A maker of flat lithium cells needs a machine to stick two pieces of die-cut tape on each cell. Today this is done by hand, and the tape lands unevenly. The machine is an enclosed automatic workstation that stands between two existing machines. It takes single cells from the first, tapes them, turns them over and leaves them for the next.

Cells arrive flat and crosswise to the line, with their marked end to either side. The feeder's stops can be moved 30 mm sideways. The neighbours' guards cover whatever reaches out at the two ends. Operators change rolls and move the tape position without tools. The station is rolled into its gap by hand and then stands firm. Opening a guard door or pressing the emergency stop must halt it without dropping a cell or a head.

| Item | Target or limit |
|---|---|
| Volume | 20 machines a year |
| Build cost | 35,000 euros at most |
| Cell | 110 × 60 × 4 mm, 60 g; grips rated for 0.2 kg |
| Pace | one cell in 8 s or less, 16 h a day |
| Pick-up | cell's underside 863 mm above the floor |
| Hand-over | 1,371 mm along the line from pick-up, ±10; 845 to 870 mm high |
| Tape rolls | 66 and 74 mm wide, 250 mm across, 76 mm cores, 0.2 mm thick |
| Tape pieces | up to 18 × 35 mm, every 24 mm |
| Tape position | movable 35 mm each side of the cell's middle; repeats within 0.5 mm |
| Force on cell | tape pressed on with 40 to 70 N; sideways 10 N at most |
| Size | 1,750 mm along the line, 1,250 deep, 2,400 high |
| Mass | 550 kg at most |
| Supply | 220 V single phase, 16 A; air at 0.5 MPa |
| Guarding | ISO 14119 door switches; ISO 13857 distances with the neighbours in place |

**Design reasoning**

Eight seconds is the number that shapes the machine. A cell has to be squared up, taped twice, turned over and handed out, so several cells must be worked on at once. I plan four stations in a row: an entry nest, two taping nests and a turning station.

**Moving three cells in one stroke**

One gripping head could serve all the stations. A 325 mm move at 1 m/s with 10 m/s² ramps takes 0.43 s, and a 50 mm lift at 200 mm/s takes 0.25 s. Each transfer is four lifts and two moves, or at least 1.85 s. Three transfers make 5.6 s, and 0.2 s of settling after each of the 18 strokes brings that to 9.2 s before any taping. Three heads on one bar do it in a single pass. They then park halfway between stations while the taping heads work.

That parking position rules out a plain air cylinder, which stops only at its ends. I use a 200 W servo on a bought ball screw module of 20 mm lead, with 350 mm of stroke. Its thrust is 0.9 × 2π × 0.64 N m / 0.02 m = 181 N. I estimate 8 kg moving with three cells, which needs 80 N, and turning the screw and rotor takes about 60 N more. A belt axis at 100 mm a turn would get only 0.64 / 0.016 = 40 N from the same motor.

The lift cylinder has a 32 mm bore and pulls up with 345 N, against less than 50 N of weight. Each 30 mm cup holds 707 mm² × 0.06 MPa = 42 N, and a 0.2 kg cell, on a ramp and at a friction of 0.5, asks for 0.2 × (9.81 + 10 / 0.5) = 6 N.

The 325 mm pitch comes from the taping units. At reel height a unit is 227 mm wide, and it shifts 80 mm for setting. That makes 307 mm and leaves 18 mm between neighbours set to opposite ends.

The transfer stands on one side of the cell line and the taping units on the other, toward the operator, so the rolls are in reach through the front doors.

**Squaring the cell without squeezing it**

Each nest has fixed datums on two sides and an acetal pusher opposite each. Driving the pushers by air fails the 10 N limit: even a 6 mm bore gives 14 N. Springs close them instead, with 0.7 N/mm × 10 mm = 7 N. A small guided cylinder lifts a cone that opens both pushers. It has 57 N for a job of about 5 N plus friction, and no air pressure reaches the cell.

A cell moved by exactly one pitch would come down rubbing the next datums. Successive nests are therefore staggered 1.5 mm across the line, and the servo stops 1.5 mm short.

**Peeling, carrying and pressing the tape**

The liner turns sharply over the thin nose of a stainless plate and the piece comes free under a vacuum pad. Strips along the web leave it 0.2 mm on each side. The pad moves 50 mm to the cell, then 75 mm down on a long slide, and a short slide presses. The short slide's two 8 mm bores give 50 N. The long slide has 113 N, so it must never do the pressing. On a 12 mm taping base its full stroke would end with the pad only 0.2 mm over the cell, and a thick cell would take the 113 N. The base is therefore 14 mm thick, which leaves 2.2 mm, and the short slide covers the rest. The long slide's adjuster can only stop it higher. Datums and end pushers lie 0.5 mm under the cell's top, so the pad can overhang them.

A knurled roller pulls the liner. Two springs press the nip with 110 N, which holds about 33 N at a friction of 0.3. The rewind drum slips at 0.23 N m and pulls 12 N when bare, so it cannot drag the web through. Brake pads on the supply reel hold 0.28 N m, or 2 N of web tension on a full roll and 7 N near the core.

A roll holds about 220 m. If the liner is half the web's thickness, it winds up to 173 mm across, and the rewind has 90 mm of free radius. At 24 mm a piece, one roll lasts about 20 h.

To change a roll, the operator undoes a wing screw, gives the nip lever a quarter turn and pulls a wire clasp out of the spent liner. A handwheel shifts the whole unit 3 mm a turn, and a lever locks it.

**In and out through the end walls**

The loader reaches out for the cell with a 200 mm rodless cylinder and turns it 90° either way with a small stepper. Its cups hold the cell 28 mm off centre, which saves that much stroke and uses the feeder's sideways setting.

At the exit, one paddle both turns the cell and carries it out. Its pivot lies 84 mm from the cell, so half a turn moves the cell 168 mm onto a shelf that stands in the wall's opening. The paddle's weight takes about 0.5 kg × 9.81 × 0.08 m = 0.39 N m and a 0.2 kg cell 0.16 N m. The geared stepper is limited to 2 N m by its coupling. The 5 to 1 gearbox cuts the inertia that the motor feels to a twenty-fifth, and a brake holds the paddle when power goes.

**What the cost aim decides**

Fourteen axes only ever go between two ends, so they are air cylinders on one valve manifold. Servos go only to the transfer and the two tape feeds.

At 20 machines a year no moulds or patterns pay. Most brackets and the nests are milled from sawn 6061 blocks, cabinet panels and doors are laser-cut and folded sheet, and the panes are routed polycarbonate. The base and guard are sawn aluminium extrusions, which need some drilling and tapping but no welding.

The table is 20 mm steel plate and weighs about 202 kg. Aluminium would need 29 mm for the same stiffness, and the mass limit lets me keep steel. Sixteen dowels place the units on it, all but the exit shelf. Where a foot has two dowels, one sits in a slot, so spacing errors cannot stop the foot going on.

**Wiring, stopping and building**

Electrics sit behind the rear cabinet doors and pneumatics behind the front ones, with a partition between. Leads rise through grommets in the table, and two cable chains feed the transfer and the loader.

Coded switches on the four guard doors, and the emergency stop, order the servo drives to stop, dump the cylinders' air and 0.2 s later drop two contactors in series. Check valves hold up the six upright head axes. The ejectors keep their air, so the cups keep their cells.

The base is built first, then the wired partition and the table. Fixtures, flip unit, transfer, taping units and loader follow, and then the guard, the exit shelf and the cabinet doors. Each taping sled, with its upright on, is screwed down before the rest of its unit is built on it, while a driver still reaches the screws.

**Check against the brief**

- Volume: met in principle, since no piece needs a mould or a die, only drill jigs and a bending form.
- Cost: not costed; the parts list must be priced against the 35,000 euros before release. Air axes, extrusions and bought modules serve it. The 400 W feed servos are far stronger than the web needs and are the first place to save.
- Pace: about 6.2 s for the cycle's twelve steps, each with some time to settle; to be tested. Wear over 16 h a day is also to be tested.
- Cell and grips: met, 42 N a transfer cup and 29 N for each smaller cup of the loader and paddle. The tape pads' three 1.5 mm holes hold only 0.3 N, which is for tape alone.
- Pick-up and hand-over: met, at 863 and 856 mm high and 1,371 mm apart, within about 6 mm. Most of that is the 4.5 mm by which the loader must hold the cell off its cups' line, to clear the entry nest's datums.
- Rolls and pieces: met. The reel's 260 mm flanges stand 72 and 80 mm apart on 76 mm cores, and the 56 × 20 mm pad covers an 18 × 35 mm piece. Rolls change without tools. A different web width means shifting the outer guide strip, which would take a key with plain screws, so knurled thumb screws hold the strips. The first unit's roll needs 66 mm beside its spindle, so if the two units are set more than about 30 mm toward each other, one must first be wound back.
- Tape position: 40 mm each side, met. Repeating within 0.5 mm is to be tested.
- Forces: 7 N sideways against 10; met. The 50 N of pressing is not yet shown to stay above 40, since it leaves out seal friction and pressure drop. It is to be measured at the pad, and if it falls short, the short slide needs a larger bore with its own regulator. The long slide's full stroke ends 2.2 mm above the cell, so its 113 N could reach only a cell that is about 2 mm too thick.
- Size: 1,545 × 1,107 × 2,174 mm over shelf, loader, switch handle and lamp; met.
- Mass: estimated at 430 kg, perhaps 490; met. On a flat floor each castor carries about 122 kg of 490. On an uneven one two opposite castors can take 245 kg each, which is too much for castors rated for 200 kg, so these are rated for 300. In the gap, feet take the load.
- Supply: 1,500 W is 6.8 A, or about 11 A at the drives' usual power factor of 0.6, against 16; met. The cylinders are sized for air at 0.5 MPa. The 24 V supply is tight, with 9 A of its 10 used before the contactor coils. A larger one must go in unless the coils' draw, still to be added up, leaves room.
- Guarding: the door switches meet ISO 14119. The end openings do not keep ISO 13857 distances by themselves; with the neighbours' guards in place, the distances are to be tested on the line.
- Stopping: heads and cells stay up when a guard door opens, but a failed air supply would release the cells. Delaying that takes a check valve and a small air tank ahead of the ejectors, which aren't in the model yet. The transfer has no brake and would run on if its drive merely lost power. An instant contact of the safety relay therefore orders the three servo drives to stop, the transfer in 1 m/s / 10 m/s² = 0.1 s, and delayed contacts drop the contactors after 0.2 s. Its run-down time is to be tested, and if a hand can still get there sooner, the guard doors need locks. The flip motor runs without feedback and finds a lost step only at its home sensor.

design.py (build123d, millimetres) builds the pieces and their assembly, and ends with product, the parts list, where each made piece names the folder of its shop programs. Its other words: bodies: what moves as one, the first standing still; joins: how the copies of a body hold; joints: a tree, each at 0 in the pose drawn; stops: copies that meet at the end of a range; couples: gears, screws, belts and cables; followers: pushed along until they touch; springs: their two ends; cables: drawn only; order: each copy with the way it comes from, and how far; show: about six seconds of the product at work; yearly: how many are made in a year; spec: the ratings, loads, sizes and flows of such a product; drives: what moves each axis; tools: tool points with their payload. Part 1 of 7:

FILE: design.py
"""Enclosed workstation that tapes flat cells: loader, three fixtures, a three-head transfer, two taping units and a flip unit."""

import math
import re
from collections import defaultdict
from dataclasses import dataclass, field, replace
from functools import cache, wraps
from types import SimpleNamespace as Sizes

from build123d import *


X, Y, Z = Vector(1, 0, 0), Vector(0, 1, 0), Vector(0, 0, 1)
SIDES = (-1, 1)


class Span:
    """The room that a piece takes in its unit: (start, length) along x, y and z. Its middle is the piece's origin."""

    def __init__(self, x, y, z):
        (self.x0, self.x1), (self.y0, self.y1), (self.z0, self.z1) = (sorted((start, start + length)) for start, length in (x, y, z))
        self.dx, self.dy, self.dz = self.size = (abs(x[1]), abs(y[1]), abs(z[1]))
        self.x, self.y, self.z = self.middle = tuple(start + length / 2 for start, length in (x, y, z))
        self.xs, self.ys, self.zs = x, y, z


@dataclass
class Screws:
    """A row of like screws. They point along way and cross the joint face at points; thick is what they clamp, sunk their counterbore."""

    standard: str
    way: Vector
    points: list
    thick: float
    sunk: float = 0

    def __post_init__(self):
        self.d, self.length = map(float, re.findall(r"M([\d.]+)x(\d+)", self.standard)[0])
        self.grip = self.thick - self.sunk

    def moved(self, place):
        return replace(self, way=turn(place, self.way), points=[carry(place, p) for p in self.points])


def about(middle, length):
    return middle - length / 2, length


def between(start, end):
    return start, end - start


def pair(middle, pitch):
    return middle - pitch / 2, middle + pitch / 2


def grid(*axes):
    xs, ys, zs = (a if isinstance(a, (tuple, list)) else (a,) for a in axes)
    return [Vector(x, y, z) for x in xs for y in ys for z in zs]


def bolt_circle(d, count, z=0, start=0):
    return [Vector(d / 2, 0, z).rotate(Axis.Z, start + 360 * k / count) for k in range(count)]


def facing(at, way, x=None):
    """The place whose z axis points along way."""
    return Plane(origin=at, x_dir=x or (Y if abs(way.X) > 0.9 else X), z_dir=way).location


def carry(place, point):
    return (place * Pos(Vector(point))).position


def turn(place, way):
    return carry(place, way) - place.position


# ---- Materials and standard sizes
ALUMINIUM, EXTRUDED, PLATE_STEEL, SHEET_STEEL = "aluminium 6061-T6", "aluminium 6063-T6", "mild steel S235", "steel DC01"
GALVANISED, STAINLESS, SHAFT_STEEL, ACETAL = "galvanised steel DX51D", "stainless steel 304", "stainless steel 303", "acetal (POM)"
PHENOLIC = "phenolic laminate"
SATIN, BLUE, BLACK, WHITE, GREY = "aluminium", "#1a2f80 paint", "black plastic", "#e6e6e6 plastic", "#8c8c8c plastic"
SAND, ROSE, LILAC, MINT, SKY, TEAL, LIME, GOLD = (f"{tint} anodised" for tint in ("#d2b8a2", "#d9a6d6", "#aeaee0", "#a6ecd8", "#bccdf5", "#45bcbc", "#a4d6a4", "#cfc860"))
COARSE = {2.5: 0.45, 3: 0.5, 4: 0.7, 5: 0.8, 6: 1, 8: 1.25, 10: 1.5, 12: 1.75, 16: 2}
CLEARANCE = {2.5: 2.9, 3: 3.4, 4: 4.5, 5: 5.5, 6: 6.6, 8: 9}  # ISO 273, medium
COUNTERBORE = {2.5: 5, 3: 6, 4: 8, 5: 9.5, 6: 11, 8: 14}
CAP_HEAD = {2.5: (4.5, 2), 3: (5.5, 2.5), 4: (7, 3), 5: (8.5, 4), 6: (10, 5), 8: (13, 6)}  # ISO 4762: head, key
BUTTON_HEAD = {3: (5.7, 2), 4: (7.6, 2.5), 5: (9.5, 3), 6: (10.5, 4), 8: (14, 5)}  # ISO 7380: head, key
SUNK_HEAD = 2.24  # ISO 10642: head over thread
# Set screws, studs, thin nuts and all screws of moving pieces take medium threadlocker, which also seals the air ports
# The screws through the reel and rewind flanges and the belt covers go in dry instead, locked by a nylon patch (DIN 267-28)
# Wing and thumb screws, which the operator turns, go in dry too
SCREW_NAMES = {"ISO4762": "Cap screw", "ISO7380": "Button screw", "ISO10642": "Countersunk screw", "ISO4026": "Set screw"}
BEARINGS = {"688": (8, 10.6, 16, 5), "6000": (10, 15.1, 26, 8), "F6002": (15, 20.4, 32, 9), "F6801": (12, 14.9, 21, 5), "6901": (12, 15.8, 24, 6)}  # bore, inner ring, outside, width
FLANGES = {"F6002": Sizes(d=34.25, thick=2.25, grams={"inner": 11, "outer": 21}), "F6801": Sizes(d=23, thick=1.1, grams={"inner": 2.5, "outer": 4.5})}
DOWEL = Sizes(d=6, length=20, deep=10, slip=6.05, slot=8)  # the second dowel of a pair goes into a slot this long
SMALL_DOWEL = Sizes(d=4, length=20, deep=10, slip=4.05)
LEAD_IN = 0.5  # chamfer of shaft ends and seats
RUNNING = 0.06  # play of running fits
SLIP = 0.04  # play of hubs on their shafts
TIGHT = 0.01  # interference of pressed bearing rings
# T-slot extrusions: grid, slot mouth, lip, chamber width, chamber's straight depth, floor width, slot depth, core bore, corner radius
SERIES_40 = Sizes(cell=40, mouth=8.2, lip=4.3, wide=20, straight=6.5, floor=9, deep=12.2, bore=6.8, corner=3)
SERIES_30 = Sizes(cell=30, mouth=8.2, lip=2.2, wide=16.4, straight=4.4, floor=7.2, deep=9, bore=6.8, corner=2)
SERIES_20 = Sizes(cell=20, mouth=6.2, lip=1.8, wide=10.4, straight=2.8, floor=4.2, deep=6, bore=4.2, corner=1.5)

# ---- Layout
TABLE = Span(about(0, 1250), about(0, 1050), (660, 20))
TABLE_CORNER = 20
LINE = Pos(0, -170, 0)  # the line that the cells travel on; the units' y counts from it
PITCH = 325
ENTRY_X = 528
STATIONS = [ENTRY_X - k * PITCH for k in range(4)]  # entry, first taping, second taping, flip
PARKED = {"transfer": PITCH / 2}  # the heads wait between the stations while these work
NEST_TOP = 863
CELL = Span(about(0, 110), about(0, 60), (NEST_TOP, 4))
CELL_PLAY = 3  # room round a cell in an open nest
SQUEEZE = 1  # how far cups and sponge are pressed in at the end of their cylinder's stroke
# Every unit adds its own to these: screws into T-nuts, and screws, dowels and grommets in the table
SLOT_SCREWS, TABLE_SCREWS, TABLE_DOWELS, TABLE_PORTS = [], [], [], []
GROMMET = Sizes(hole=50, bore=44, rim=56, lip=2)

# ---- Base cabinet
BASE = Span(about(0, 1200), about(0, 1000), between(140, TABLE.z0))
POST, RAIL_THICK, RAIL_HIGH = 2 * SERIES_40.cell, SERIES_40.cell, 2 * SERIES_40.cell
OPENING = Span(about(0, BASE.dx - 2 * POST), about(0, BASE.dy - 2 * POST), about(BASE.z, BASE.dz - 2 * RAIL_HIGH))
POST_X, POST_Y = BASE.x1 - POST / 2, BASE.y1 - POST / 2
RAIL_X, RAIL_Y = BASE.x1 - RAIL_THICK / 2, BASE.y1 - RAIL_THICK / 2
RAIL_LEVELS = pair(BASE.z, BASE.dz - RAIL_HIGH)
CORNERS = [(sx, sy) for sx in SIDES for sy in SIDES]
BRACKET = Sizes(leg=38, wide=36, wall=5, web=4)
BRACKET_SCREWS = [Screws("ISO4762 M8x16", -Y, grid(RAIL_THICK / 2, 0, 0), BRACKET.wall), Screws("ISO4762 M8x16", -X, grid(0, RAIL_THICK / 2, 0), BRACKET.wall)]
BRACKET_PLACES = [facing((sx * x, sy * y, z), Z * (sx * sy), X * -sx) for sx, sy in CORNERS for x, y in ((OPENING.x1, POST_Y), (POST_X, OPENING.y1))
                  for z in pair(BASE.z, OPENING.dz + RAIL_THICK)]
POST_BORES = grid(pair(0, RAIL_THICK), pair(0, RAIL_THICK), 0)
TOP_SCREWS = Screws("ISO10642 M8x40", -Z, [Vector(sx * POST_X, sy * POST_Y, TABLE.z0) + p for sx, sy in CORNERS for p in POST_BORES if sx * p.X + sy * p.Y < 1], TABLE.dz)
# The corner plate, castor and foot as they lie at +x, +y
CORNER_PLATE = Span((BASE.x1, -185), (BASE.y1, -150), (BASE.z0, -15))
CORNER_SCREWS = Screws("ISO10642 M8x35", Z, [Vector(POST_X, POST_Y, BASE.z0) + p for p in POST_BORES if p.X * p.Y < 0], CORNER_PLATE.dz)
CASTOR = Sizes(x=468, y=445, plate=(105, 80), holes=(84, 60), thick=5, wheel=75, tread=40, trail=20, drop=68, race=70, cheek=3, axle=12)
CASTOR_SCREWS = Screws("ISO7380 M8x16", Z, grid(pair(0, CASTOR.holes[0]), pair(0, CASTOR.holes[1]), 0), CASTOR.thick)
CASTOR_TURNS = {(-1, -1): -90, (-1, 1): 180, (1, -1): 0, (1, 1): 90}
FOOT = Sizes(x=543, y=370, d=62, thread=16, high=170, neck=40, flats=24, nut=14.8)  # the stud winds up past the corner bracket, to let the castor down
SHEET, SHEET_BEND = 1.5, 1.5
FLOOR = Span(about(0, 2 * POST_X + 12), about(0, 2 * RAIL_Y + 20), (OPENING.z0, SHEET))
FLOOR_SCREWS = Screws("ISO7380 M5x12", -Z, grid(pair(0, 800), pair(0, 2 * RAIL_Y), FLOOR.z0), SHEET)
# Side panels and fans: the panel's z points into the cabinet, its y up
SIDE_PANEL = Sizes(wide=OPENING.dy - 2, high=OPENING.dz, deep=30)
SIDE_PLACES = [facing((side * BASE.x1, 0, BASE.z), X * -side, Y * -side) for side in SIDES]
SIDE_SCREWS = [Screws("ISO7380 M5x12", Y * side, grid(pair(0, 600), side * SIDE_PANEL.high / 2, RAIL_THICK / 2), SHEET) for side in SIDES]
FAN = Sizes(at=Pos(0, 26), side=120, thick=25, holes=105, opening=114, hub=44, cover=10, slat=9)
FAN_PLACES = [Pos(side * 200, 0) * FAN.at for side in SIDES]  # both blow into the electrical half, whose air leaves by the table's grommets
FAN_SCREWS = Screws("ISO10642 M4x20", Z, grid(pair(0, FAN.holes), pair(0, FAN.holes), SHEET), FAN.cover + SHEET)
# Doors: each has a frame of its own, with its hinges at +x and the outside toward -y
DOOR_GAP = 3
CABINET_DOOR = Span(between(DOOR_GAP / 2, OPENING.x1 - DOOR_GAP), (0, 15), about(0, OPENING.dz - 2 * DOOR_GAP))
CABINET_DOORS = {f"{face} cabinet door {k + 1}": Rot(0, 0, angle) * Pos(0, BASE.y0, BASE.z) * Rot(0, 180 * k, 0) for face, angle in (("rear", 0), ("front", 180)) for k in range(2)}
CABINET_DOOR_SHEET = facing((CABINET_DOOR.x, 0, 0), Y)
CABINET_HINGE = Sizes(x=OPENING.x1 - 1, wide=65, high=65, thick=6, holes=(42, 38), pitch=225, screw="ISO10642 M6x14")
PULL = Sizes(wide=61, high=124, rim=3, cup=(34, 92), deep=14, wall=2, barb=0.5, round=4)
CABINET_PULL_X = 60
DOOR_SWING = 180
CLINCH = Sizes(d=6, shank=8.75, body=11, high=4)
CABINET_CATCH = Span(about(0, 90), between(BASE.y0 + CABINET_DOOR.dy + 0.5, -RAIL_Y + 10), (OPENING.z1, -20))
CABINET_CATCH_SCREWS = Screws("ISO4762 M5x30", Z, grid(pair(0, 30), -RAIL_Y, OPENING.z1), CABINET_CATCH.dz)
HALF_TURNS = [Rot(0, 0, 0), Rot(0, 0, 180)]
# Earth studs: a place on the sheet's inner face, with x along the lug
EARTH_STUD = Sizes(d=4, long=8, lug=1, lug_long=14)
FLOOR_EARTH, DOOR_EARTH = facing((-240, -160, FLOOR.z1), Z, Y), facing((CABINET_DOOR.x1 - SHEET, 9, 0), -X, Y)
SIDE_EARTHS = [facing((fan.position.X, SHEET - SIDE_PANEL.high / 2, SIDE_PANEL.deep / 2), Y, Z) for fan in FAN_PLACES]


def hinge_screws(hinge, side):
    """The two screws of the leaf on the frame (1) or on the door (-1)."""
    return Screws(hinge.screw, Y, grid(side * hinge.holes[0] / 2, 0, pair(0, hinge.holes[1])), hinge.thick)


CABINET_HINGES = [Pos(CABINET_HINGE.x, 0, z) for z in pair(0, CABINET_HINGE.pitch)]
SLOT_SCREWS += [FLOOR_SCREWS, *[row.moved(place) for place in BRACKET_PLACES for row in BRACKET_SCREWS], *[row.moved(place) for place in SIDE_PLACES for row in SIDE_SCREWS],
                *[CABINET_CATCH_SCREWS.moved(place) for place in HALF_TURNS],
                *[hinge_screws(CABINET_HINGE, 1).moved(door * place) for door in CABINET_DOORS.values() for place in CABINET_HINGES]]

# ---- Guard
BAR = SERIES_30.cell
GUARD = Span(TABLE.xs, about(0, TABLE.dy - 2 * TABLE_CORNER), between(TABLE.z1, 1800))
BAY = Span(about(0, GUARD.dx - 2 * BAR), about(0, GUARD.dy - 2 * BAR), about(GUARD.z, GUARD.dz - 2 * BAR))
GUARD_X, GUARD_Y = GUARD.x1 - BAR / 2, GUARD.y1 - BAR / 2
SILL_Z, MIDDLE_Z, ROOF_Z = GUARD.z0 + BAR / 2, 1348, GUARD.z1 - BAR / 2
# The side windows are no larger than what passes them. The loader and the shelf reach out under the guards of the machines before and after this one
GATE = Span(GUARD.xs, (LINE.position.Y - 40, 172), between(GUARD.z0, 1142))  # the loader's way through the right side
GATE_FOOT = Span(GUARD.xs, between(LINE.position.Y - 100, GATE.y1), between(GUARD.z0, 875))  # wider where the entry nest reaches into it
EXIT = Span(GUARD.xs, about(LINE.position.Y, 96), between(840, 1020))  # the paddle's way through the left side
SILL_GAP = pair(LINE.position.Y + 45, 290)  # for the entry nest and the feet of the shelf and the loader
SILLS = (SILL_GAP[0] - BAY.y0, BAY.y1 - SILL_GAP[1])
END_SCREW = Screws("ISO7380 M8x20", Z, grid(0, 0, 0), SERIES_30.lip)  # its head slides in the post's slot
KEY_HOLE = 6
UNDER_SCREWS = [Screws("ISO10642 M8x40", Z, grid(pair(0, 2 * GUARD_X), pair(0, 2 * GUARD_Y), TABLE.z1), TABLE.dz),
                Screws("ISO10642 M4x25", Z, grid(pair(0, 2 * GUARD_X), (SILL_GAP[0] - 25, SILL_GAP[1] + 25), TABLE.z1), TABLE.dz)]
PANE, PANE_BITE, GASKET_BACK, ROUTED = 5, 6, 1.5, 4
SIDE_PANE = Span(about(0, PANE), about(0, BAY.dy + 2 * PANE_BITE), about(BAY.z, BAY.dz + 2 * PANE_BITE))
GATE_COVER = Span((GUARD_X + SIDE_PANE.x1, PANE), about(GATE_FOOT.y, GATE_FOOT.dy + 56), between(SIDE_PANE.z0 + 8, GATE_FOOT.z1))  # shuts the gate under the loader
GATE_COVER_SCREWS = Screws("ISO7380 M4x16", -X, grid(GATE_COVER.x0, pair(GATE_FOOT.y, GATE_FOOT.dy + 28), pair(GATE_COVER.z, GATE_COVER.dz - 40)), PANE)
FASCIA = Span(about(0, BAY.dx + 2 * PANE_BITE), about(GUARD_Y, PANE), between(MIDDLE_Z + BAR / 2 - PANE_BITE, BAY.z1 + PANE_BITE))
ROOF_BITE = 8  # leaves 2 mm to grow with heat
ROOF = Span(about(0, BAY.dx + 2 * ROOF_BITE), about(0, BAY.dy + 2 * ROOF_BITE), about(ROOF_Z, 8))
DOOR_BAR = Sizes(wide=28, deep=20, face=3, wall=2, hollow=16, land=7)  # land: the hollow's outer wall, which takes the hinge screws
CORNER_KEY = 55  # length of its legs
GLAZED_GAP = 2
DOOR_WIDTH = between(GLAZED_GAP, BAY.x1 - GLAZED_GAP)
REAR_DOOR = Span(DOOR_WIDTH, (0, DOOR_BAR.deep), about(0, BAY.dz - 2 * GLAZED_GAP))
FRONT_DOOR = Span(DOOR_WIDTH, (0, DOOR_BAR.deep), about(0, MIDDLE_Z - BAR / 2 - BAY.z0 - 2 * GLAZED_GAP))
REAR_PANE, FRONT_PANE = (Span(about(d.x, d.dx - 2 * (DOOR_BAR.wide - PANE_BITE)), about(d.y, PANE), about(0, d.dz - 2 * (DOOR_BAR.wide - PANE_BITE))) for d in (REAR_DOOR, FRONT_DOOR))
GUARD_DOORS = {f"{face} guard door {k + 1}": (door, Rot(0, 0, angle) * Pos(0, GUARD.y0, BAY.z0 + GLAZED_GAP + door.z1) * Rot(0, 180 * k, 0))
               for face, angle, door in (("rear", 0, REAR_DOOR), ("front", 180, FRONT_DOOR)) for k in range(2)}
GUARD_HINGE = Sizes(x=BAY.x1, wide=50, high=50, thick=5, holes=(BAR, 32), inset=115, screw="ISO10642 M5x12")
GUARD_PULL_X = 92
# Latches: a frame at the inner face of the rail over each pair of doors, with the doors toward -y
LATCHES = [Pos(0, BAY.y0, ROOF_Z), Rot(0, 0, 180) * Pos(0, BAY.y0, MIDDLE_Z)]
LATCH_PLATE = Span(about(0, 144), (0, 3), (9, -54))
LATCH_SCREWS = Screws("ISO7380 M5x10", -Y, grid(pair(0, 124) + pair(0, 68), 0, 0), LATCH_PLATE.dy)
STRIKE = Span(about(0, 40), (DOOR_BAR.deep - BAR, 1), about(LATCH_PLATE.z0 + 10, 14))
MAGNET = Span(about(0, 46), between(STRIKE.y1, 0), (LATCH_PLATE.z0, 19))
# Each door's switch sits behind an end of the latch plate, out of its neighbour's field, and reads a coded tag on the door's top rail through a notch
DOOR_SWITCH = Span(about(0, 26), (LATCH_PLATE.y1, 12), (LATCH_PLATE.z0, 37))
DOOR_TAG = Span(about(0, 18), (STRIKE.y0, 3), (DOOR_SWITCH.z0, 18))
SWITCH_GAP = 4
SWITCH_NOTCH = (DOOR_SWITCH.dx + 1, LATCH_PLATE.dy, DOOR_TAG.dz + 1)
MAGNET_PITCH, SWITCH_PITCH = 47, 120
MAGNET_PLACES, SWITCH_PLACES = ([Pos(x, 0) for x in pair(0, pitch)] for pitch in (MAGNET_PITCH, SWITCH_PITCH))
MAGNET_SCREWS = Screws("ISO7380 M3x8", -Y, grid(pair(0, 32), 0, MAGNET.z), LATCH_PLATE.dy)
SWITCH_SCREWS = Screws("ISO7380 M3x8", Y, grid(pair(0, 16), LATCH_PLATE.y1, DOOR_TAG.z1 + 8), LATCH_PLATE.dy)
PANEL = Span(about(0, 191), (FASCIA.y1, -36), about(1586, 137))  # 7-inch touch panel, cut-out 192 x 138
PANEL_CLIP = Sizes(wide=14, high=16, deep=18, tooth=3, pitch=94)
PANEL_CLIPS = [Pos(0, FASCIA.y0, z) * Rot(0, angle, 0) * Pos(PANEL.x1, 0) for angle in (0, 180) for z in pair(PANEL.z, PANEL_CLIP.pitch)]
BUTTON = Sizes(thread=22, pitch=1.5, hole=22.5, bezel=29, neck=16, block=(32, 42, 40))  # IEC 60947-5-1
BUTTONS = [facing((x, FASCIA.y1, z), Y) * Rot(0, 0, angle) for x, z, angle in ((-172, 1585, 90), (102, 1450, 20), (0, 1450, 0), (-102, 1450, 0))]
LAMP_PLATE = Span((GUARD.x0, 155), (GUARD.y1, -155), (GUARD.z1, 4))
LAMP = Sizes(at=Vector(-533, GUARD.y1 - 92, LAMP_PLATE.z1), foot=60, foot_high=19, pole=22, bore=14, d=50, neck=144, cup=20, buzzer=24, band=9, lens=48, cap=11)
LAMP_SCREWS = Screws("ISO4762 M4x10", -Z, [LAMP.at + p for p in bolt_circle(44, 3, start=90)], LAMP.foot_high, 13)
LAMP_PLATE_SCREWS = Screws("ISO7380 M5x10", -Z, grid(-GUARD_X, pair(LAMP_PLATE.y - 14, 90), GUARD.z1) + grid(pair(LAMP_PLATE.x + 14, 90), GUARD_Y, GUARD.z1), LAMP_PLATE.dz)


def guard_hinges(door):
    return [Pos(GUARD_HINGE.x, 0, z) for z in pair(0, door.dz - 2 * GUARD_HINGE.inset)]


SLOT_SCREWS += [UNDER_SCREWS[1], LAMP_PLATE_SCREWS, *[LATCH_SCREWS.moved(place) for place in LATCHES],
                *[hinge_screws(GUARD_HINGE, 1).moved(frame * place) for door, frame in GUARD_DOORS.values() for place in guard_hinges(door)]]

# ---- Catalogue units
# Profile rail guides: the rail lies along x on z = 0; the block's holes are across by along
GUIDE_9 = Sizes(rail=(9, 6.5), pitch=20, screw="ISO4762 M3x10", sunk=3.5, high=10, wide=20, long=29, under=2, holes=(15, 10), d=3, deep=3)
GUIDE_12 = Sizes(rail=(12, 8), pitch=100, screw="ISO4762 M3x10", sunk=4.5, high=13, wide=27, long=45, under=3, holes=(20, 20), d=3, deep=4)
GUIDE_12_WIDE = Sizes(rail=(24, 8.5), pitch=40, screw="ISO4762 M4x12", sunk=4.5, high=14, wide=40, long=60, under=3.4, holes=(28, 28), d=3, deep=3.6)
GUIDE_15 = Sizes(rail=(15, 10), pitch=40, screw="ISO4762 M3x12", sunk=4.5, high=16, wide=32, long=42, under=4, holes=(25, 20), d=3, deep=4)
GUIDE_20 = Sizes(rail=(20, 17.5), pitch=60, screw="ISO4762 M5x20", sunk=8.5, high=30, wide=44, long=77.5, under=4.6, holes=(32, 36), d=5, deep=6)
# Twin-bore slide tables: the back is y = 0, the body stands on z = 0 and the table runs out toward -z
SLIDE_12_75 = Sizes(bore=12, stroke=75, wide=50, thick=32, long=140, table=9, plate=8, d=4, force=113)
SLIDE_12_30 = Sizes(bore=12, stroke=30, wide=50, thick=32, long=71, table=9, plate=8, d=4, force=113)
SLIDE_8_10 = Sizes(bore=8, stroke=10, wide=40, thick=24, long=49, table=7, plate=6, d=3, force=50)
# Round cylinders: the nose's shoulder is z = 0, the rod runs out toward -z; reach: from there to the end of the rod, drawn in
ROUND_32_50 = Sizes(bore=32, stroke=50, barrel=34, caps=36, long=112, nose=22, rod=12, thread=10, pitch=1.25, threaded=20, reach=45, force=400)
ROUND_20_50 = Sizes(bore=20, stroke=50, barrel=22, caps=27, long=112, nose=22, rod=8, thread=8, pitch=1.25, threaded=20, reach=44, force=157)  # ISO 6432
NOSE_PITCH, END_CAP, PISTON = 1.5, 25, 12
FLOATING = Sizes(long=30, d=20, stud=8, engaged=10)  # floating joint M8 x 1.25
SERVO = Sizes(side=60, pilot=50, pilot_high=3, circle=70, flange=8, shaft_long=30, encoder=40, rpm=3000)  # 60 mm servo flange
SERVO_200, SERVO_400 = Sizes(long=127, shaft=11, torque=0.64), Sizes(long=140, shaft=14, torque=1.27, key=5)
SERVO_SCREWS = Screws("ISO4762 M4x16", Z, bolt_circle(SERVO.circle, 4, start=45), SERVO.flange)
STEPPER_57 = Sizes(side=57, long=56, holes=47.14, pilot=38.1, shaft=8, shaft_long=21, torque=1.2)  # NEMA 23
# The flip's gearbox brings the loaded paddle to 5 times the rotor's inertia, and its brake holds 4 N m at the paddle against 0.5 of weight
FLIP_GEAR = Sizes(ratio=5, long=42, d=54, flange=10, brake=32, brake_d=50, torque=2)  # the drive's current is set to the coupling's 2 N m
STEPPER_42 = Sizes(side=42, long=48, holes=31, pilot=22, shaft=5, shaft_long=24, torque=0.4)  # NEMA 17
AIR_PORT, PORT_DEEP, AIR_BORE = 5, 3.5, 2  # M5 ports
FITTING = Sizes(high=12, reach=18, d=10)
CUP_30, CUP_25 = Sizes(d=30, high=15), Sizes(d=25, high=12)
PRESSURE_SWITCH = Span(about(0, 30), (7, 25), (19, 30))
PRESSURE_SCREWS = Screws("ISO7380 M3x8", -Z, grid(pair(0, 12), 0, 0), 2)
EYE = Span((0, 11), about(0, 20), about(0, 28))  # diffuse sensor, which looks up; its side lies on x = 0
EYE_SCREWS = Screws("ISO4762 M3x16", -X, grid(0, pair(0, 12), 5), EYE.dx)
PILLAR = Sizes(d=16, stud=8, stud_long=11.5, relief=2.5, root=6.2, tommy=5)
SPRING = Sizes(outer=6, wire=0.6, coils=12, free=25, fitted=12, seat=6.8)  # 7 N on the cell
SPRING_PLUG = "ISO4026 M8x8"
CHAIN = Sizes(high=23, inside=18, cheek=6.5, pitch=30)


def rail_screws(guide, length):
    count = int((length - 10) // guide.pitch) + 1
    return Screws(guide.screw, -Z, grid([(k - (count - 1) / 2) * guide.pitch for k in range(count)], 0, 0), guide.rail[1], guide.sunk)


def block_screws(guide, standard, thick, sunk=0):
    return Screws(standard, -Z, grid(pair(0, guide.holes[1]), pair(0, guide.holes[0]), guide.high), thick, sunk)


def slide_back(slide):
    return grid(0, 0, pair(slide.long / 2, slide.long - 30))


def slide_face(slide):
    return grid(pair(0, slide.wide - 20), -slide.thick, pair(30, 25))


def slide_end(slide):
    return grid(pair(0, slide.wide - 10), -slide.thick / 2 - 2, -slide.plate - 1)


def stepper_holes(stepper):
    return grid(pair(0, stepper.holes), pair(0, stepper.holes), 0)


def set_screw(standard, at, way, shaft):
    """A set screw whose tip bears on a shaft through that point."""
    return Screws(standard, way, [Vector(at) - way * shaft / 2], float(standard.split("x")[1]))

# ---- Fixture: x and y count from the middle of the cell
FIXTURES = [LINE * Pos(x, (k - 2) * CELL_PLAY / 2) for k, x in enumerate(STATIONS[:3])]  # staggered, so that a cell comes down clear of the next datums
NEST = Span((-80, 162), (-90, 134), (NEST_TOP, -11))
FIXTURE_FOOT = Span((-82, 132), about(NEST.y, NEST.dy + 40), (TABLE.z1, 12))  # its screws lie clear of the nest, for a straight driver
FIXTURE_PLATE = Span((NEST.x0, 130), between(-61, NEST.y1), (NEST.z0, -14))
FIXTURE_PILLARS = grid(pair(-40, 60), (-52, 35), FIXTURE_FOOT.z1)
FIXTURE_TOMMY = 78
JAW_TOP = CELL.z1 - 0.5  # datums and end pusher stay under the cell's top, so that the pad can overhang it
DATUMS = [Span(x, y, between(NEST_TOP, JAW_TOP)) for x, y in (((CELL.x0, -4), about(-4, 36)), ((-46, 28), (CELL.y1, 5)), ((22, 28), (CELL.y1, 5)))]
FIXTURE_FOOT_SCREWS = Screws("ISO4762 M6x25", -Z, grid(-40, NEST.y1 + 10, TABLE.z1) + grid(10, NEST.y0 - 10, TABLE.z1), FIXTURE_FOOT.dz)
FIXTURE_DOWELS = grid(-40, -50, TABLE.z1) + grid(40, 30, TABLE.z1)
FIXTURE_PILLAR_SCREWS = Screws("ISO4762 M6x20", -Z, [Vector(p.X, p.Y, FIXTURE_PLATE.z0) for p in FIXTURE_PILLARS], FIXTURE_PLATE.dz, 6.5)
NEST_SCREWS = Screws("ISO4762 M4x12", -Z, grid(-68, -8, NEST.z0) + grid(10, (-44, 36), NEST.z0), NEST.dz, 5)
NEST_DOWELS = grid(-68, -28, NEST.z0) + grid(36, 20, NEST.z0)
CELL_SENSOR = Sizes(at=Vector(-28, 0, FIXTURE_PLATE.z0), thread=8, pitch=1, long=12, window=7)  # IEC 60947-5-2
# The guided cylinder lifts a cone, which opens both pushers; springs close them on the cell
OPENER = Span(about(16, 26), about(-24, 58), (762, -49))
OPENER_SIZES = Sizes(stroke=20, bore=12, rod=6, guide=8, guides=41, force=57)
OPENER_PLATE = Span(about(OPENER.x, 22), about(OPENER.y, 56), (790, 8))
OPENER_MOUNT = Span((OPENER.x0, -8), about(OPENER.y, 40), between(FIXTURE_FOOT.z1, 765))
OPENER_MOUNT_SCREWS = Screws("ISO4762 M4x16", Z, grid(OPENER_MOUNT.x, pair(OPENER.y, 26), FIXTURE_FOOT.z1), FIXTURE_FOOT.dz, 4.5)
OPENER_SCREWS = Screws("ISO4762 M4x16", X, grid(OPENER.x0, pair(OPENER.y, 23), 750), OPENER_MOUNT.dx)
CONE = Sizes(flange=34, flange_high=7, d=26, tip=18, slope=(20, 34), high=39)
CONE_AT = Pos(OPENER.x, OPENER.y, OPENER_PLATE.z1)
CONE_SCREWS = Screws("ISO4762 M5x35", -Z, grid(0, 0, 0), CONE.high, 10.5)
# Each pusher has a frame about the cone's axis, with x pointing outward
PUSHER_ARMS = {"lengthwise": Pos(OPENER.x, OPENER.y), "crosswise": Pos(OPENER.x, OPENER.y) * Rot(0, 0, -90)}
PUSH, ASIDE = (CONE.d - CONE.tip) / 2, -OPENER.y  # the cone frees more travel than the cell takes
FOLLOWER = Sizes(d=10, wide=7, stud=3, z=816)
FOLLOWER_X = (CONE.d + FOLLOWER.d) / 2
PUSHER_RAIL_LENGTH = 40
PUSHER_RAIL, PUSHER_BLOCK = (facing((x, ASIDE, FIXTURE_PLATE.z0), -Z) for x in (FOLLOWER_X + 1, FOLLOWER_X))
PUSHER_RAIL_SCREWS = [rail_screws(GUIDE_9, PUSHER_RAIL_LENGTH).moved(arm * PUSHER_RAIL) for arm in PUSHER_ARMS.values()]
PUSHER_SLIDE = Span((8, 45), about(ASIDE, GUIDE_9.wide + 4), between(810.5, NEST_TOP + 0.5))
PUSHER_SEAT = FIXTURE_PLATE.z0 - GUIDE_9.high
STEM = Span((PUSHER_SLIDE.x1, -8), PUSHER_SLIDE.ys, NEST.zs)
STEM_SPARE = 1.5  # room behind an open pusher, for the play of the screws that place the cone
STEM_SLOT = Span(between(STEM.x0 - PUSH, STEM.x1 + STEM_SPARE), about(ASIDE, STEM.dy + 8), NEST.zs)
NEST_EDGE = NEST.x1 - OPENER.x
PUSHER_PLUG = Screws(SPRING_PLUG, -X, grid(NEST_EDGE, ASIDE, NEST.z), 0)
SPRING_FOOT = Vector(NEST_EDGE - PUSHER_PLUG.length - SPRING.fitted, ASIDE, NEST.z)
PUSHER_BLOCK_SCREWS = block_screws(GUIDE_9, "ISO4762 M3x20", PUSHER_SEAT - PUSHER_SLIDE.z0).moved(PUSHER_BLOCK)
END_PUSHER = Span(between(CELL.x1 + CELL_PLAY - OPENER.x, STEM.x1 + 3), about(ASIDE, 40), between(PUSHER_SLIDE.z1, JAW_TOP))
SIDE_PUSHER = Span(between(CELL.y1 + CELL_PLAY - ASIDE, STEM.x1 + 3), about(6, 60), (PUSHER_SLIDE.z1, 6.5))
END_PUSHER_SCREWS = Screws("ISO10642 M3x10", -Z, grid(STEM.x, pair(ASIDE, 15), PUSHER_SLIDE.z1), END_PUSHER.dz)
SIDE_PUSHER_SCREWS = Screws("ISO4762 M3x10", -Z, END_PUSHER_SCREWS.points, SIDE_PUSHER.dz, 3)
TABLE_SCREWS += [FIXTURE_FOOT_SCREWS.moved(place) for place in FIXTURES]
TABLE_DOWELS += [carry(place, p) for place in FIXTURES for p in FIXTURE_DOWELS]

# ---- Flip unit and exit shelf
PIVOT = Vector(-531, 0, 862)
FLIP_FOOT = Span((-585, 175), (-62, 166), (TABLE.z1, 12))
FLIP_PLATE = Span((-562, 132), (-56, 156), (802, 10))
FLIP_PILLARS = grid(pair(FLIP_PLATE.x, FLIP_PLATE.dx - 18), (-32, 72), FLIP_FOOT.z1)
FLIP_TOMMY = 60
FLIP_FOOT_SCREWS = Screws("ISO4762 M6x25", -Z, grid(pair(FLIP_FOOT.x, FLIP_FOOT.dx - 20), pair(FLIP_FOOT.y, FLIP_FOOT.dy - 20), TABLE.z1), FLIP_FOOT.dz)
FLIP_DOWELS = grid(FLIP_FOOT.x, pair(FLIP_FOOT.y, FLIP_FOOT.dy - 20), TABLE.z1)
FLIP_PILLAR_SCREWS = Screws("ISO4762 M5x12", -Z, [Vector(p.X, p.Y, FLIP_PLATE.z0) for p in FLIP_PILLARS], FLIP_PLATE.dz, 5.5)
FLIP_BLOCK = Span(about(PIVOT.X, 47), (42, 12), between(FLIP_PLATE.z1, PIVOT.Z + 24))
FLIP_BLOCK_PLACES = [Pos(PIVOT) * place * Pos(-PIVOT) for place in (Rot(0, 0, 0), Rot(0, 0, 180))]
FLIP_BLOCK_SCREWS = Screws("ISO4762 M5x12", Z, grid(pair(PIVOT.X, 28), FLIP_BLOCK.y, FLIP_PLATE.z1), FLIP_PLATE.dz, 5.5)
FLIP_MOTOR_PLATE = Span(about(PIVOT.X, 58), (FLIP_PLATE.y1 - 2, -10), between(FLIP_PLATE.z1, PIVOT.Z + 29))
FLIP_MOTOR_PLATE_SCREWS = FLIP_BLOCK_SCREWS.moved(Pos(0, FLIP_MOTOR_PLATE.y - FLIP_BLOCK.y))
FLIP_MOTOR = facing(PIVOT + Y * FLIP_MOTOR_PLATE.y1, -Y)
FLIP_MOTOR_SCREWS = Screws("ISO4762 M4x16", -Z, stepper_holes(STEPPER_57), FLIP_MOTOR_PLATE.dy).moved(FLIP_MOTOR)
FLIP_SHAFT = Sizes(d=12 - SLIP, seat=BEARINGS["6000"][0], end=STEPPER_57.shaft, front=-FLIP_BLOCK.y1 - 8, back=73)
FLIP_COUPLING = Sizes(d=20, start=62, long=25)
FLIP_COUPLING_SCREWS = [set_screw("ISO4026 M4x6", PIVOT + Y * y, -Z, FLIP_SHAFT.end) for y in pair(FLIP_COUPLING.start + FLIP_COUPLING.long / 2, 15)]
COUPLING_GUARD = Sizes(d=38, wall=2, long=41.6, key_hole=5)  # lies in the motor's pilot bore
PADDLE_HUB = 24
PADDLE = Span(between(PIVOT.X, -372), about(0, 56), (NEST_TOP, -20))
PADDLE_NECK = -495
PADDLE_SCREWS = [set_screw("ISO4026 M5x6", PIVOT + Y * y, -Z, FLIP_SHAFT.d) for y in pair(0, 28)]
PADDLE_CUPS = grid(pair(STATIONS[3], 64), 0, NEST_TOP + SQUEEZE - CUP_25.high)  # their rims lie 10 inside the cell's ends
PADDLE_ELBOWS = [facing((p.X, 0, PADDLE.z0), -Z, -Y.rotate(Axis.Z, angle)) for p, angle in zip(PADDLE_CUPS, (0, -60))]
PADDLE_TIP = Span((PADDLE.x1, 10), about(0, 44), about(PADDLE.z + 2, 16))
PADDLE_TIP_SCREWS = Screws("ISO4762 M4x12", -X, grid(PADDLE.x1, pair(0, 28), PADDLE_TIP.z), PADDLE_TIP.dx, 4.5)
PADDLE_REST = Span(about(-437, 12), (10, 20), between(FLIP_PLATE.z1, PADDLE.z0))
PADDLE_REST_SCREWS = Screws("ISO4762 M4x12", Z, grid(PADDLE_REST.x, pair(PADDLE_REST.y, 10), FLIP_PLATE.z1), FLIP_PLATE.dz, 5.5)
FLAG = Span(about(PIVOT.X, 46), (FLIP_SHAFT.front, -1.5), about(PIVOT.Z, 46))
FLAG_SCREW = Screws("ISO7380 M4x10", Y, [PIVOT + Y * FLIP_SHAFT.front], FLAG.dy)
HOME_SENSOR = Span((FLIP_BLOCK.x1, 12), between(FLAG.y0 - 6, -FLIP_BLOCK.y0), about(PIVOT.Z + 1, 7))  # its beam is free only within 3 degrees of the rest
HOME_SENSOR_SCREWS = Screws("ISO7380 M3x8", -X, grid(FLIP_BLOCK.x1, -FLIP_BLOCK.y, pair(HOME_SENSOR.z - 23, 12)), 3)
FLIP_EYE = Pos(FLIP_PLATE.x1, -20, FLIP_PLATE.z0)
SHELF = Span((-715, 150), about(0, 90), (NEST_TOP, -13))
SHELF_FLOOR = 2 * PIVOT.Z - CELL.z1 - SQUEEZE  # where the flipped cell lies until the next machine takes it
SHELF_LEDGE = 2 * PIVOT.Z - PADDLE_TIP.z1  # the paddle's tip stops on it, so that the cell is never nipped
SHELF_BED = Span((2 * PIVOT.X - PADDLE.x1 - 1, SHELF.dx), about(0, CELL.dy + 4 * CELL_PLAY), between(SHELF_FLOOR, SHELF.z1))
SHELF_FOOT = Span((-678, 88), about(0, 80), (TABLE.z1, 20))
SHELF_POST = Span((-647, 20), about(0, 50), between(SHELF_FOOT.z1, SHELF.z0))
SHELF_FOOT_SCREWS = Screws("ISO4762 M6x25", -Z, grid(SHELF_FOOT.x1 - 14, pair(0, 50), TABLE.z1), SHELF_FOOT.dz, 6.5)
SHELF_POST_SCREWS = Screws("ISO4762 M6x25", Z, grid(SHELF_POST.x, pair(0, 30), SHELF_POST.z0), SHELF_FOOT.dz, 6.5)
SHELF_SCREWS = Screws("ISO10642 M4x16", -Z, grid(SHELF_POST.x, pair(0, 36), SHELF.z0), SHELF_FLOOR - SHELF.z0)
SHELF_EYE = Pos(SHELF_POST.x0, 0, SHELF.z0 - 17) * Rot(0, 0, 180)
EYE_WINDOW = 12
PADDLE_WINDOW = Span(about(FLIP_PLATE.x1 + EYE.x, 14), (FLIP_EYE.position.Y + 4, -PADDLE.dy), PADDLE.zs)  # a notch in the edge: the eye sends from its outer lens, and its beam meets only the cell
TABLE_SCREWS += [FLIP_FOOT_SCREWS.moved(LINE), SHELF_FOOT_SCREWS.moved(LINE)]
TABLE_DOWELS += [carry(LINE, p) for p in FLIP_DOWELS]

# ---- Transfer: a ball screw module on its side, whose cover faces the cells
TRANSFER_STROKE, LEAD = 350, 20
LIFT_RANGE = (-30, ROUND_32_50.stroke - 30)
BEAM = Span((-167, 510), (-181, 15), about(1032, 100))
TRANSFER_POST = Span(about(0, 15), (BEAM.y0, -90), between(TABLE.z1 + 15, BEAM.z1))
TRANSFER_POST_SLOPE = 35
TRANSFER_POSTS = [Pos(x, 0) for x in pair(BEAM.x, 266)]
TRANSFER_FOOT = Span(about(0, 70), about(TRANSFER_POST.y, 110), between(TABLE.z1, TRANSFER_POST.z0))
TRANSFER_FOOT_SCREWS = Screws("ISO4762 M8x30", -Z, grid(pair(0, 46), pair(TRANSFER_FOOT.y - 6, 72), TABLE.z1), TRANSFER_FOOT.dz)
TRANSFER_DOWELS = grid(23, TRANSFER_FOOT.y, TABLE.z1)
TRANSFER_POST_SCREWS = Screws("ISO4762 M6x20", Z, grid(0, pair(TRANSFER_POST.y, 66), TRANSFER_POST.z0), TRANSFER_FOOT.dz, 6.5)
BEAM_SCREWS = Screws("ISO4762 M6x20", -Y, grid(0, BEAM.y0, pair(BEAM.z, 64)), BEAM.dy, 6.5)
TIE = Sizes(d=12, y=TRANSFER_POST.y, z=896, long=266 - TRANSFER_POST.dx)
TIE_SCREWS = [Screws("ISO10642 M5x25", X * -side, grid(-side * TRANSFER_POST.x1, TIE.y, TIE.z), TRANSFER_POST.dx) for side in SIDES]
MODULE = Span(BEAM.xs, (BEAM.y1, 70), BEAM.zs)
MODULE_BASE = Span(BEAM.xs, (MODULE.y0, 42), BEAM.zs)
MODULE_CHANNEL = Span(BEAM.xs, between(MODULE.y0 + 10, MODULE.y1), about(BEAM.z, 76))
MODULE_HOUSING = Span((BEAM.x0, -80), (MODULE.y0, 62), BEAM.zs)
MODULE_FLANGE = Span((MODULE_HOUSING.x0, -16), (MODULE.y0, 69), about(BEAM.z, 96))
MODULE_END = Span((BEAM.x1, 14), MODULE_HOUSING.ys, BEAM.zs)
MODULE_COVER = Span(between(MODULE_HOUSING.x0, MODULE_END.x1), (MODULE_HOUSING.y1, 2), about(BEAM.z, MODULE_CHANNEL.dz - 4))
BUMPER = 10
MODULE_CARRIAGE = Span((BEAM.x0 + BUMPER, BEAM.dx - TRANSFER_STROKE - 2 * BUMPER), between(MODULE_CHANNEL.y0 + GUIDE_12.high, MODULE.y1), about(BEAM.z, BEAM.dz - 3))
SCREW_AXIS = Vector(0, MODULE.y0 + 38, BEAM.z)
BALL_SCREW = Sizes(d=16, journal=12, end=10, nut=28, nut_long=45, bearing=28, bearing_wide=8, shoulder=BEAM.x0 - 4, lock=10, tail=23, coupling=30)
MODULE_RAILS = pair(BEAM.z, 48)
MODULE_ROWS = pair(BEAM.z, 86)
MODULE_SCREWS = Screws("ISO4762 M5x20", Y, grid((-157, 47, 251, 302), BEAM.y1, MODULE_ROWS), BEAM.dy, 5.5)
MODULE_DOWELS = [Vector(x, BEAM.y1, z) for x, z in zip((-116, 267), MODULE_ROWS)]
MODULE_DOWEL_DEEP = DOWEL.length - DOWEL.deep + 1
MODULE_DOWEL_SLOT = DOWEL.slot  # the module is ordered with a round dowel hole at the motor's end and a slot this long, along its travel, at the other
MODULE_SCREW_HOLE = 5.8  # ISO 273, coarse
MODULE_COVER_SCREWS = Screws("ISO7380 M3x8", -Y, grid((MODULE_HOUSING.x0 + 7, MODULE_END.x), MODULE_COVER.y0, pair(BEAM.z, 56)), MODULE_COVER.dy)
MODULE_END_SCREWS = Screws("ISO4762 M4x16", -X, grid(BEAM.x1, pair(MODULE_BASE.y, 26), pair(BEAM.z, 88)), MODULE_END.dx, 5)
TRANSFER_MOTOR = facing(SCREW_AXIS + X * MODULE_FLANGE.x0, X)
TRANSFER_COUPLING_SCREW = set_screw("ISO4026 M5x6", SCREW_AXIS + X * (MODULE_HOUSING.x0 + 8), -Z, SERVO_200.shaft)
LIMIT_SENSORS = [Pos(x, MODULE_BASE.y + 8, BEAM.z0) for x in pair(BEAM.x, TRANSFER_STROKE)]
CARRIAGE_PLATE = Span((-228, 216), (MODULE.y1, 10), (960, 150))
CARRIAGE_SCREWS = Screws("ISO4762 M5x12", -Y, grid(pair(MODULE_CARRIAGE.x, 110), MODULE.y1, MODULE_ROWS), CARRIAGE_PLATE.dy, 5.5)
LIFT_X = -121
LIFT_RAILS, LIFT_BLOCKS = ([facing((x, CARRIAGE_PLATE.y1, z), Y, Z) for x in pair(LIFT_X, 118)] for z in (CARRIAGE_PLATE.z, 1045))
LIFT_PLATE = Span((-292, 344), (CARRIAGE_PLATE.y1 + GUIDE_15.high, 12), (968, 139))
LIFT_WINDOW = Span((-272, 62), LIFT_PLATE.ys, (1022, 60))
LIFT_BLOCK_SCREWS = [block_screws(GUIDE_15, "ISO4762 M3x12", LIFT_PLATE.dy, 3.5).moved(place) for place in LIFT_BLOCKS]
LIFT_TAB = Span(about(LIFT_X, 48), CARRIAGE_PLATE.ys, (CARRIAGE_PLATE.z1, 20))  # the cylinder's bracket hooks over it
LIFT_BRACKET_TOP = 10
LIFT_BRACKET = Span(LIFT_TAB.xs, between(LIFT_TAB.y0 - LIFT_BRACKET_TOP, LIFT_PLATE.y + 20), (LIFT_TAB.z1 + LIFT_BRACKET_TOP, -40))
LIFT_BRACKET_SCREWS = Screws("ISO4762 M5x12", Y, grid(pair(LIFT_X, 30), LIFT_TAB.y0, LIFT_TAB.z), LIFT_BRACKET_TOP, 5.5)
LIFT_CYLINDER = Pos(LIFT_X, LIFT_PLATE.y, LIFT_BRACKET.z1)
LIFT_NOTCH = Span(about(LIFT_X, 36), LIFT_PLATE.ys, (LIFT_BRACKET.z1 - ROUND_32_50.reach - LIFT_RANGE[1] + FLOATING.engaged - FLOATING.long, 100))
ABSORBER = Sizes(thread=10, pitch=1, long=42, tip=7)
ABSORBER_BLOCK = Span(about(LIFT_X, 40), (CARRIAGE_PLATE.y1, GUIDE_15.high - 1), (966, 14))
ABSORBER_SCREWS = Screws("ISO4762 M4x16", -Y, grid(pair(LIFT_X, 26), CARRIAGE_PLATE.y1, ABSORBER_BLOCK.z), ABSORBER_BLOCK.dy, 7)
LIFT_DOG = Span(ABSORBER_BLOCK.xs, (LIFT_PLATE.y0, -ABSORBER_BLOCK.dy), (1014, 10))
LIFT_DOG_SCREWS = Screws("ISO4762 M4x16", -Y, grid(pair(LIFT_X, 26), LIFT_PLATE.y0, LIFT_DOG.z), LIFT_PLATE.dy, 4.5)
ABSORBER_TIP = Vector(LIFT_X, ABSORBER_BLOCK.y, LIFT_DOG.z0 + LIFT_RANGE[0])
EJECTORS = Span((-205, 55), (CARRIAGE_PLATE.y1, 15), (CARRIAGE_PLATE.z1, 80))
EJECTOR_SCREWS = Screws("ISO4762 M4x12", -Z, grid(pair(EJECTORS.x, 40), CARRIAGE_PLATE.y, CARRIAGE_PLATE.z1), 4)
LIFT_SWITCHES = [Pos(x, LIFT_PLATE.y, LIFT_PLATE.z1) for x in (-277, -65, 12)]
HEAD_BAR = Span((STATIONS[2] - 381, 758), (LIFT_PLATE.y1, SERIES_20.cell), (LIFT_PLATE.z0, 2 * SERIES_20.cell))  # at full stroke its right end clears the side pane
HEAD_BAR_SCREWS = Screws("ISO4762 M4x12", Y, grid(pair(LIFT_PLATE.x, LIFT_PLATE.dx - 16), HEAD_BAR.y0, pair(HEAD_BAR.z, SERIES_20.cell)), LIFT_PLATE.dy, 5)
HEADS = [Pos(x, 0) for x in STATIONS[1:]]
HEAD_ARM = Span(about(0, 42), between(HEAD_BAR.y0, 18), (HEAD_BAR.z0, -8))
HEAD_ARM_SCREWS = Screws("ISO4762 M4x8", Z, grid(pair(0, 24), HEAD_BAR.y, HEAD_BAR.z0), HEAD_ARM.dz, 5)
HEAD_BLOCK = Span(about(0, 47), about(0, 36), (HEAD_ARM.z0, -32))

HEAD_BLOCK_SCREWS = Screws("ISO4762 M4x12", -Z, grid(0, pair(0, 22), HEAD_ARM.z0), HEAD_ARM.dz, 4.5)
HEAD_FILTER = Sizes(place=Pos(HEAD_BLOCK.x0, 0, HEAD_BLOCK.z) * Rot(0, 0, 180), d=18, high=31, stand_off=1)
CUP_SEAT = CELL.z1 - LIFT_RANGE[0] + CUP_30.high - SQUEEZE
CUP_HOLDER = Sizes(top=36, neck=16, high=HEAD_BLOCK.z0 - CUP_SEAT)
BRACKET_SHEET, BRACKET_BEND = 2, 2
CHAIN_TRAY = Span((-217, 448), (BEAM.y0 - 8, 79), (BEAM.z1, 26))
CHAIN_TRAY_SCREWS = Screws("ISO7380 M4x10", -Z, grid((-130, 20, 200), BEAM.y, BEAM.z1), BRACKET_SHEET)
TRANSFER_CHAIN = Sizes(radius=48, wide=50, lower=215, upper=125)
TRANSFER_CHAIN_AT = Vector(-133, -141, CHAIN_TRAY.z0 + BRACKET_SHEET + CHAIN.high / 2 + TRANSFER_CHAIN.radius)
CHAIN_ARM = Span((CARRIAGE_PLATE.x1, -22), between(TRANSFER_CHAIN_AT.Y - TRANSFER_CHAIN.wide / 2 - 3, CARRIAGE_PLATE.y1 + BRACKET_SHEET),
                 between(1084, TRANSFER_CHAIN_AT.Z + TRANSFER_CHAIN.radius - CHAIN.high / 2))
CHAIN_ARM_SCREWS = Screws("ISO7380 M4x10", -Y, grid(CHAIN_ARM.x, CARRIAGE_PLATE.y1, pair(CHAIN_ARM.z0 + 13, 12)), BRACKET_SHEET)
CHAIN_STUD = Sizes(d=3, long=20, grip=13, notch=10)
CHAIN_STUDS = [grid(x, pair(TRANSFER_CHAIN_AT.Y, TRANSFER_CHAIN.wide - CHAIN.cheek), z)
               for x, z in ((TRANSFER_CHAIN_AT.X + TRANSFER_CHAIN.lower - 10, CHAIN_TRAY.z0 + BRACKET_SHEET), (CHAIN_ARM.x, CHAIN_ARM.z1))]
SLOT_SCREWS += [HEAD_BAR_SCREWS.moved(LINE), *[HEAD_ARM_SCREWS.moved(LINE * place) for place in HEADS]]
TABLE_SCREWS += [TRANSFER_FOOT_SCREWS.moved(LINE * place) for place in TRANSFER_POSTS]
TABLE_DOWELS += [carry(LINE * place, p) for place in TRANSFER_POSTS for p in TRANSFER_DOWELS]

# ---- Loader
LOADER_STROKE, LOADER_X = 200, 756
LOADER_FOOT = Span(between(520, LOADER_X), (110, 70), (TABLE.z1, 10))
LOADER_BEAM = Span((500, 315), (LOADER_FOOT.y0, 12), (975, 75))
LOADER_WINDOWS = grid([LOADER_BEAM.x + 20 + 69 * k for k in (-0.5, 0.5)], LOADER_BEAM.y0, LOADER_BEAM.z)
LOADER_WINDOW = 36
LOADER_POST = Span(about(0, 12), between(LOADER_BEAM.y1, LOADER_FOOT.y1), between(LOADER_FOOT.z1, LOADER_BEAM.z1))
LOADER_POSTS = [Pos(x, 0) for x in (538, LOADER_FOOT.x1 - LOADER_POST.x1)]
LOADER_FOOT_SCREWS = Screws("ISO4762 M6x20", -Z, grid(pair(585, 50), pair(LOADER_FOOT.y, 46), TABLE.z1), LOADER_FOOT.dz)
LOADER_DOWELS = grid(pair(585, 50), LOADER_FOOT.y, TABLE.z1)
LOADER_POST_SCREWS = Screws("ISO10642 M5x25", Z, grid(0, pair(LOADER_POST.y, 38), LOADER_POST.z0), LOADER_FOOT.dz)
LOADER_BEAM_SCREWS = Screws("ISO4762 M5x20", Y, grid(0, LOADER_BEAM.y1, pair(LOADER_BEAM.z, 52)), LOADER_BEAM.dy, 5.5)
RODLESS = Span(LOADER_BEAM.xs, (LOADER_BEAM.y0, -40), LOADER_BEAM.zs)
RODLESS_SIZES = Sizes(end=20, rods=((27.5, 12), (0, 17.4), (-27.5, 10)), force=100)
RODLESS_SCREWS = Screws("ISO4762 M5x45", Y, grid(pair(RODLESS.x, RODLESS.dx - 26), RODLESS.y1, pair(RODLESS.z, 30)), RODLESS.dy, 5.5)
SLIDER = Span((RODLESS.x1 - RODLESS_SIZES.end, LOADER_STROKE + 2 * RODLESS_SIZES.end - RODLESS.dx), (RODLESS.y0 - 2, RODLESS.dy), about(RODLESS.z, 73))
LOADER_PLATE = Span(about(LOADER_X, 72), (SLIDER.y0, -10), (977, 91))
LOADER_PLATE_SCREWS = Screws("ISO4762 M4x12", Y, grid(pair(LOADER_PLATE.x, 60), SLIDER.y0, pair(SLIDER.z, 30)), LOADER_PLATE.dy, 4.5)
LOADER_LIFT_RANGE = (-21, SLIDE_12_30.stroke - 21)
LOADER_SLIDE = Pos(LOADER_X, LOADER_PLATE.y0, 981)
LOADER_TABLE = LOADER_SLIDE * Pos(0, 0, -LOADER_LIFT_RANGE[1])
LOADER_SLIDE_SCREWS = Screws("ISO4762 M4x12", -Y, slide_back(SLIDE_12_30), LOADER_PLATE.dy, 4.5).moved(LOADER_SLIDE)
TURN_PLATE = Span(about(LOADER_X, 56), between(-24, LOADER_PLATE.y0 - 4), (LOADER_TABLE.position.Z - SLIDE_12_30.plate - 1, -10))
TURN_PLATE_SCREWS = Screws("ISO4762 M4x12", Z, slide_end(SLIDE_12_30), TURN_PLATE.dz, 4.5).moved(LOADER_TABLE)
TURN_MOTOR = facing((LOADER_X, 0, TURN_PLATE.z1), -Z, -X)
TURN_MOTOR_SCREWS = Screws("ISO4762 M3x10", -Z, stepper_holes(STEPPER_42), TURN_PLATE.dz, 4.5).moved(TURN_MOTOR)
CUP_BAR = Span(TURN_PLATE.xs, about(0, 24), (CELL.z1 - LOADER_LIFT_RANGE[0] + CUP_25.high - SQUEEZE, 15))
CUP_SPINDLE = Sizes(d=16, long=TURN_PLATE.z0 - 1 - CUP_BAR.z1, bore=17)
HOME_DISC = Sizes(d=32, thick=1.5, z=TURN_PLATE.z0 - 7, mark=2.5, mark_at=12)  # a collar of the spindle, with the hole that the turn homes on
TURN_SENSOR = Span(about(LOADER_X, 7), (10, 19), (TURN_PLATE.z0, -12))
TURN_SENSOR_SCREWS = Screws("ISO7380 M3x8", Z, grid(pair(LOADER_X, 19), 24, TURN_PLATE.z0), 3)
CUP_SPINDLE_SCREW = set_screw("ISO4026 M4x6", (LOADER_X, 0, TURN_PLATE.z0 - 11), -Y, STEPPER_42.shaft)
CUP_BAR_SCREWS = Screws("ISO4762 M3x12", Z, grid(LOADER_X, pair(0, 8), CUP_BAR.z1), CUP_BAR.dz, 9)
LOADER_CUPS = grid(pair(LOADER_X, CUP_25.d + 1), 0, CUP_BAR.z0)  # they hold the cell by its trailing half: the stroke ends 28 short of the nest's middle
LOADER_SWITCH = Pos(LOADER_PLATE.x1 - PRESSURE_SWITCH.x1, LOADER_PLATE.y, LOADER_PLATE.z1) * Rot(0, 0, 180)
LOADER_TRAY = Span((515, 288), between(SLIDER.y0 + 1, LOADER_BEAM.y1 + 3), (LOADER_BEAM.z1, 16))
LOADER_TRAY_SCREWS = Screws("ISO7380 M3x8", -Z, grid((560, 680, 785), LOADER_BEAM.y + 1, LOADER_BEAM.z1), BRACKET_SHEET)
LOADER_CHAIN = Sizes(radius=38, wide=38, lower=248, upper=90)
LOADER_CHAIN_AT = Vector(502, 93, LOADER_TRAY.z0 + BRACKET_SHEET + 1 + CHAIN.high / 2 + LOADER_CHAIN.radius)
CHAIN_DOG = Span((LOADER_PLATE.x0 + 8, 22), between(LOADER_PLATE.y0 - 22, LOADER_CHAIN_AT.Y + LOADER_CHAIN.wide / 2 + 2), between(LOADER_PLATE.z1, 1082))
CHAIN_DOG_SCREWS = Screws("ISO4762 M4x16", -Z, grid(pair(CHAIN_DOG.x, 11), LOADER_PLATE.y, LOADER_PLATE.z1), CHAIN_DOG.dz, 6)
CHAIN_ANCHOR = Span((LOADER_CHAIN_AT.X + LOADER_CHAIN.upper, -24), between(LOADER_TRAY.y0, LOADER_TRAY.y1 + 4), between(LOADER_BEAM.z, LOADER_CHAIN_AT.Z + LOADER_CHAIN.radius + CHAIN.high / 2 + BRACKET_SHEET))
ANCHOR_PACKER = Span(CHAIN_ANCHOR.xs, between(LOADER_BEAM.y1, CHAIN_ANCHOR.y1 - BRACKET_SHEET), (CHAIN_ANCHOR.z0, 32))
CHAIN_ANCHOR_SCREWS = Screws("ISO4762 M4x16", -Y, grid(CHAIN_ANCHOR.x, LOADER_BEAM.y1, pair(ANCHOR_PACKER.z, 16)), ANCHOR_PACKER.dy + BRACKET_SHEET)
LOADER_CHAIN_TOPS = pair(LOADER_CHAIN_AT.Z + CHAIN.high / 2, 2 * LOADER_CHAIN.radius)
LOADER_CHAIN_SCREWS = [Screws(standard, -Z, grid(holder.x, pair(LOADER_CHAIN_AT.Y, LOADER_CHAIN.wide - CHAIN.cheek), z), holder.z1 - z)
                       for standard, holder, z in zip(("ISO4762 M3x12", "ISO4762 M3x8"), (CHAIN_DOG, CHAIN_ANCHOR), LOADER_CHAIN_TOPS)]
CHAIN_NUT = Sizes(flats=5.5, high=2.4, under=3)  # captive in the end links
LOADER_FILTER = Sizes(at=Vector(CHAIN_DOG.x, CHAIN_DOG.y0 + 11, CHAIN_DOG.z1), d=20, high=50)
TABLE_SCREWS += [LOADER_FOOT_SCREWS.moved(LINE)]
TABLE_DOWELS += [carry(LINE, p) for p in LOADER_DOWELS]

# ---- Taping unit: x counts from its station
TAPER_RISE = 2  # the base lifts the unit by so much, to end the long slide's full stroke clear of the cell
TAPERS = [LINE * Pos(x, 0, TAPER_RISE) for x in STATIONS[1:3]]
WEB_EDGES = (-8, 58)
HEAD_X = sum(WEB_EDGES) / 2
WIDER = (0, 8)  # the second unit's tape is wider, toward -x
# Setting stage
SETTING, SETTING_LEAD = 40, 3  # the pad goes so far to each side of the cell's middle
SETTING_RANGE = pair(-HEAD_X, 2 * SETTING)
TAPER_BASE = Span((-70, 170), (85, 350), (TABLE.z1 - TAPER_RISE, 12 + TAPER_RISE))
TAPER_BASE_SCREWS = Screws("ISO4762 M8x20", -Z, grid(pair(TAPER_BASE.x, 146), pair(TAPER_BASE.y, 170), TAPER_BASE.z0), TAPER_BASE.dz, 8)
TAPER_DOWELS = grid(TAPER_BASE.x, pair(TAPER_BASE.y, 170), TAPER_BASE.z0)
SETTING_RAIL_LENGTH = 160
SETTING_RAILS = [Pos(TAPER_BASE.x, y, TAPER_BASE.z1) for y in pair(TAPER_BASE.y, 280)]
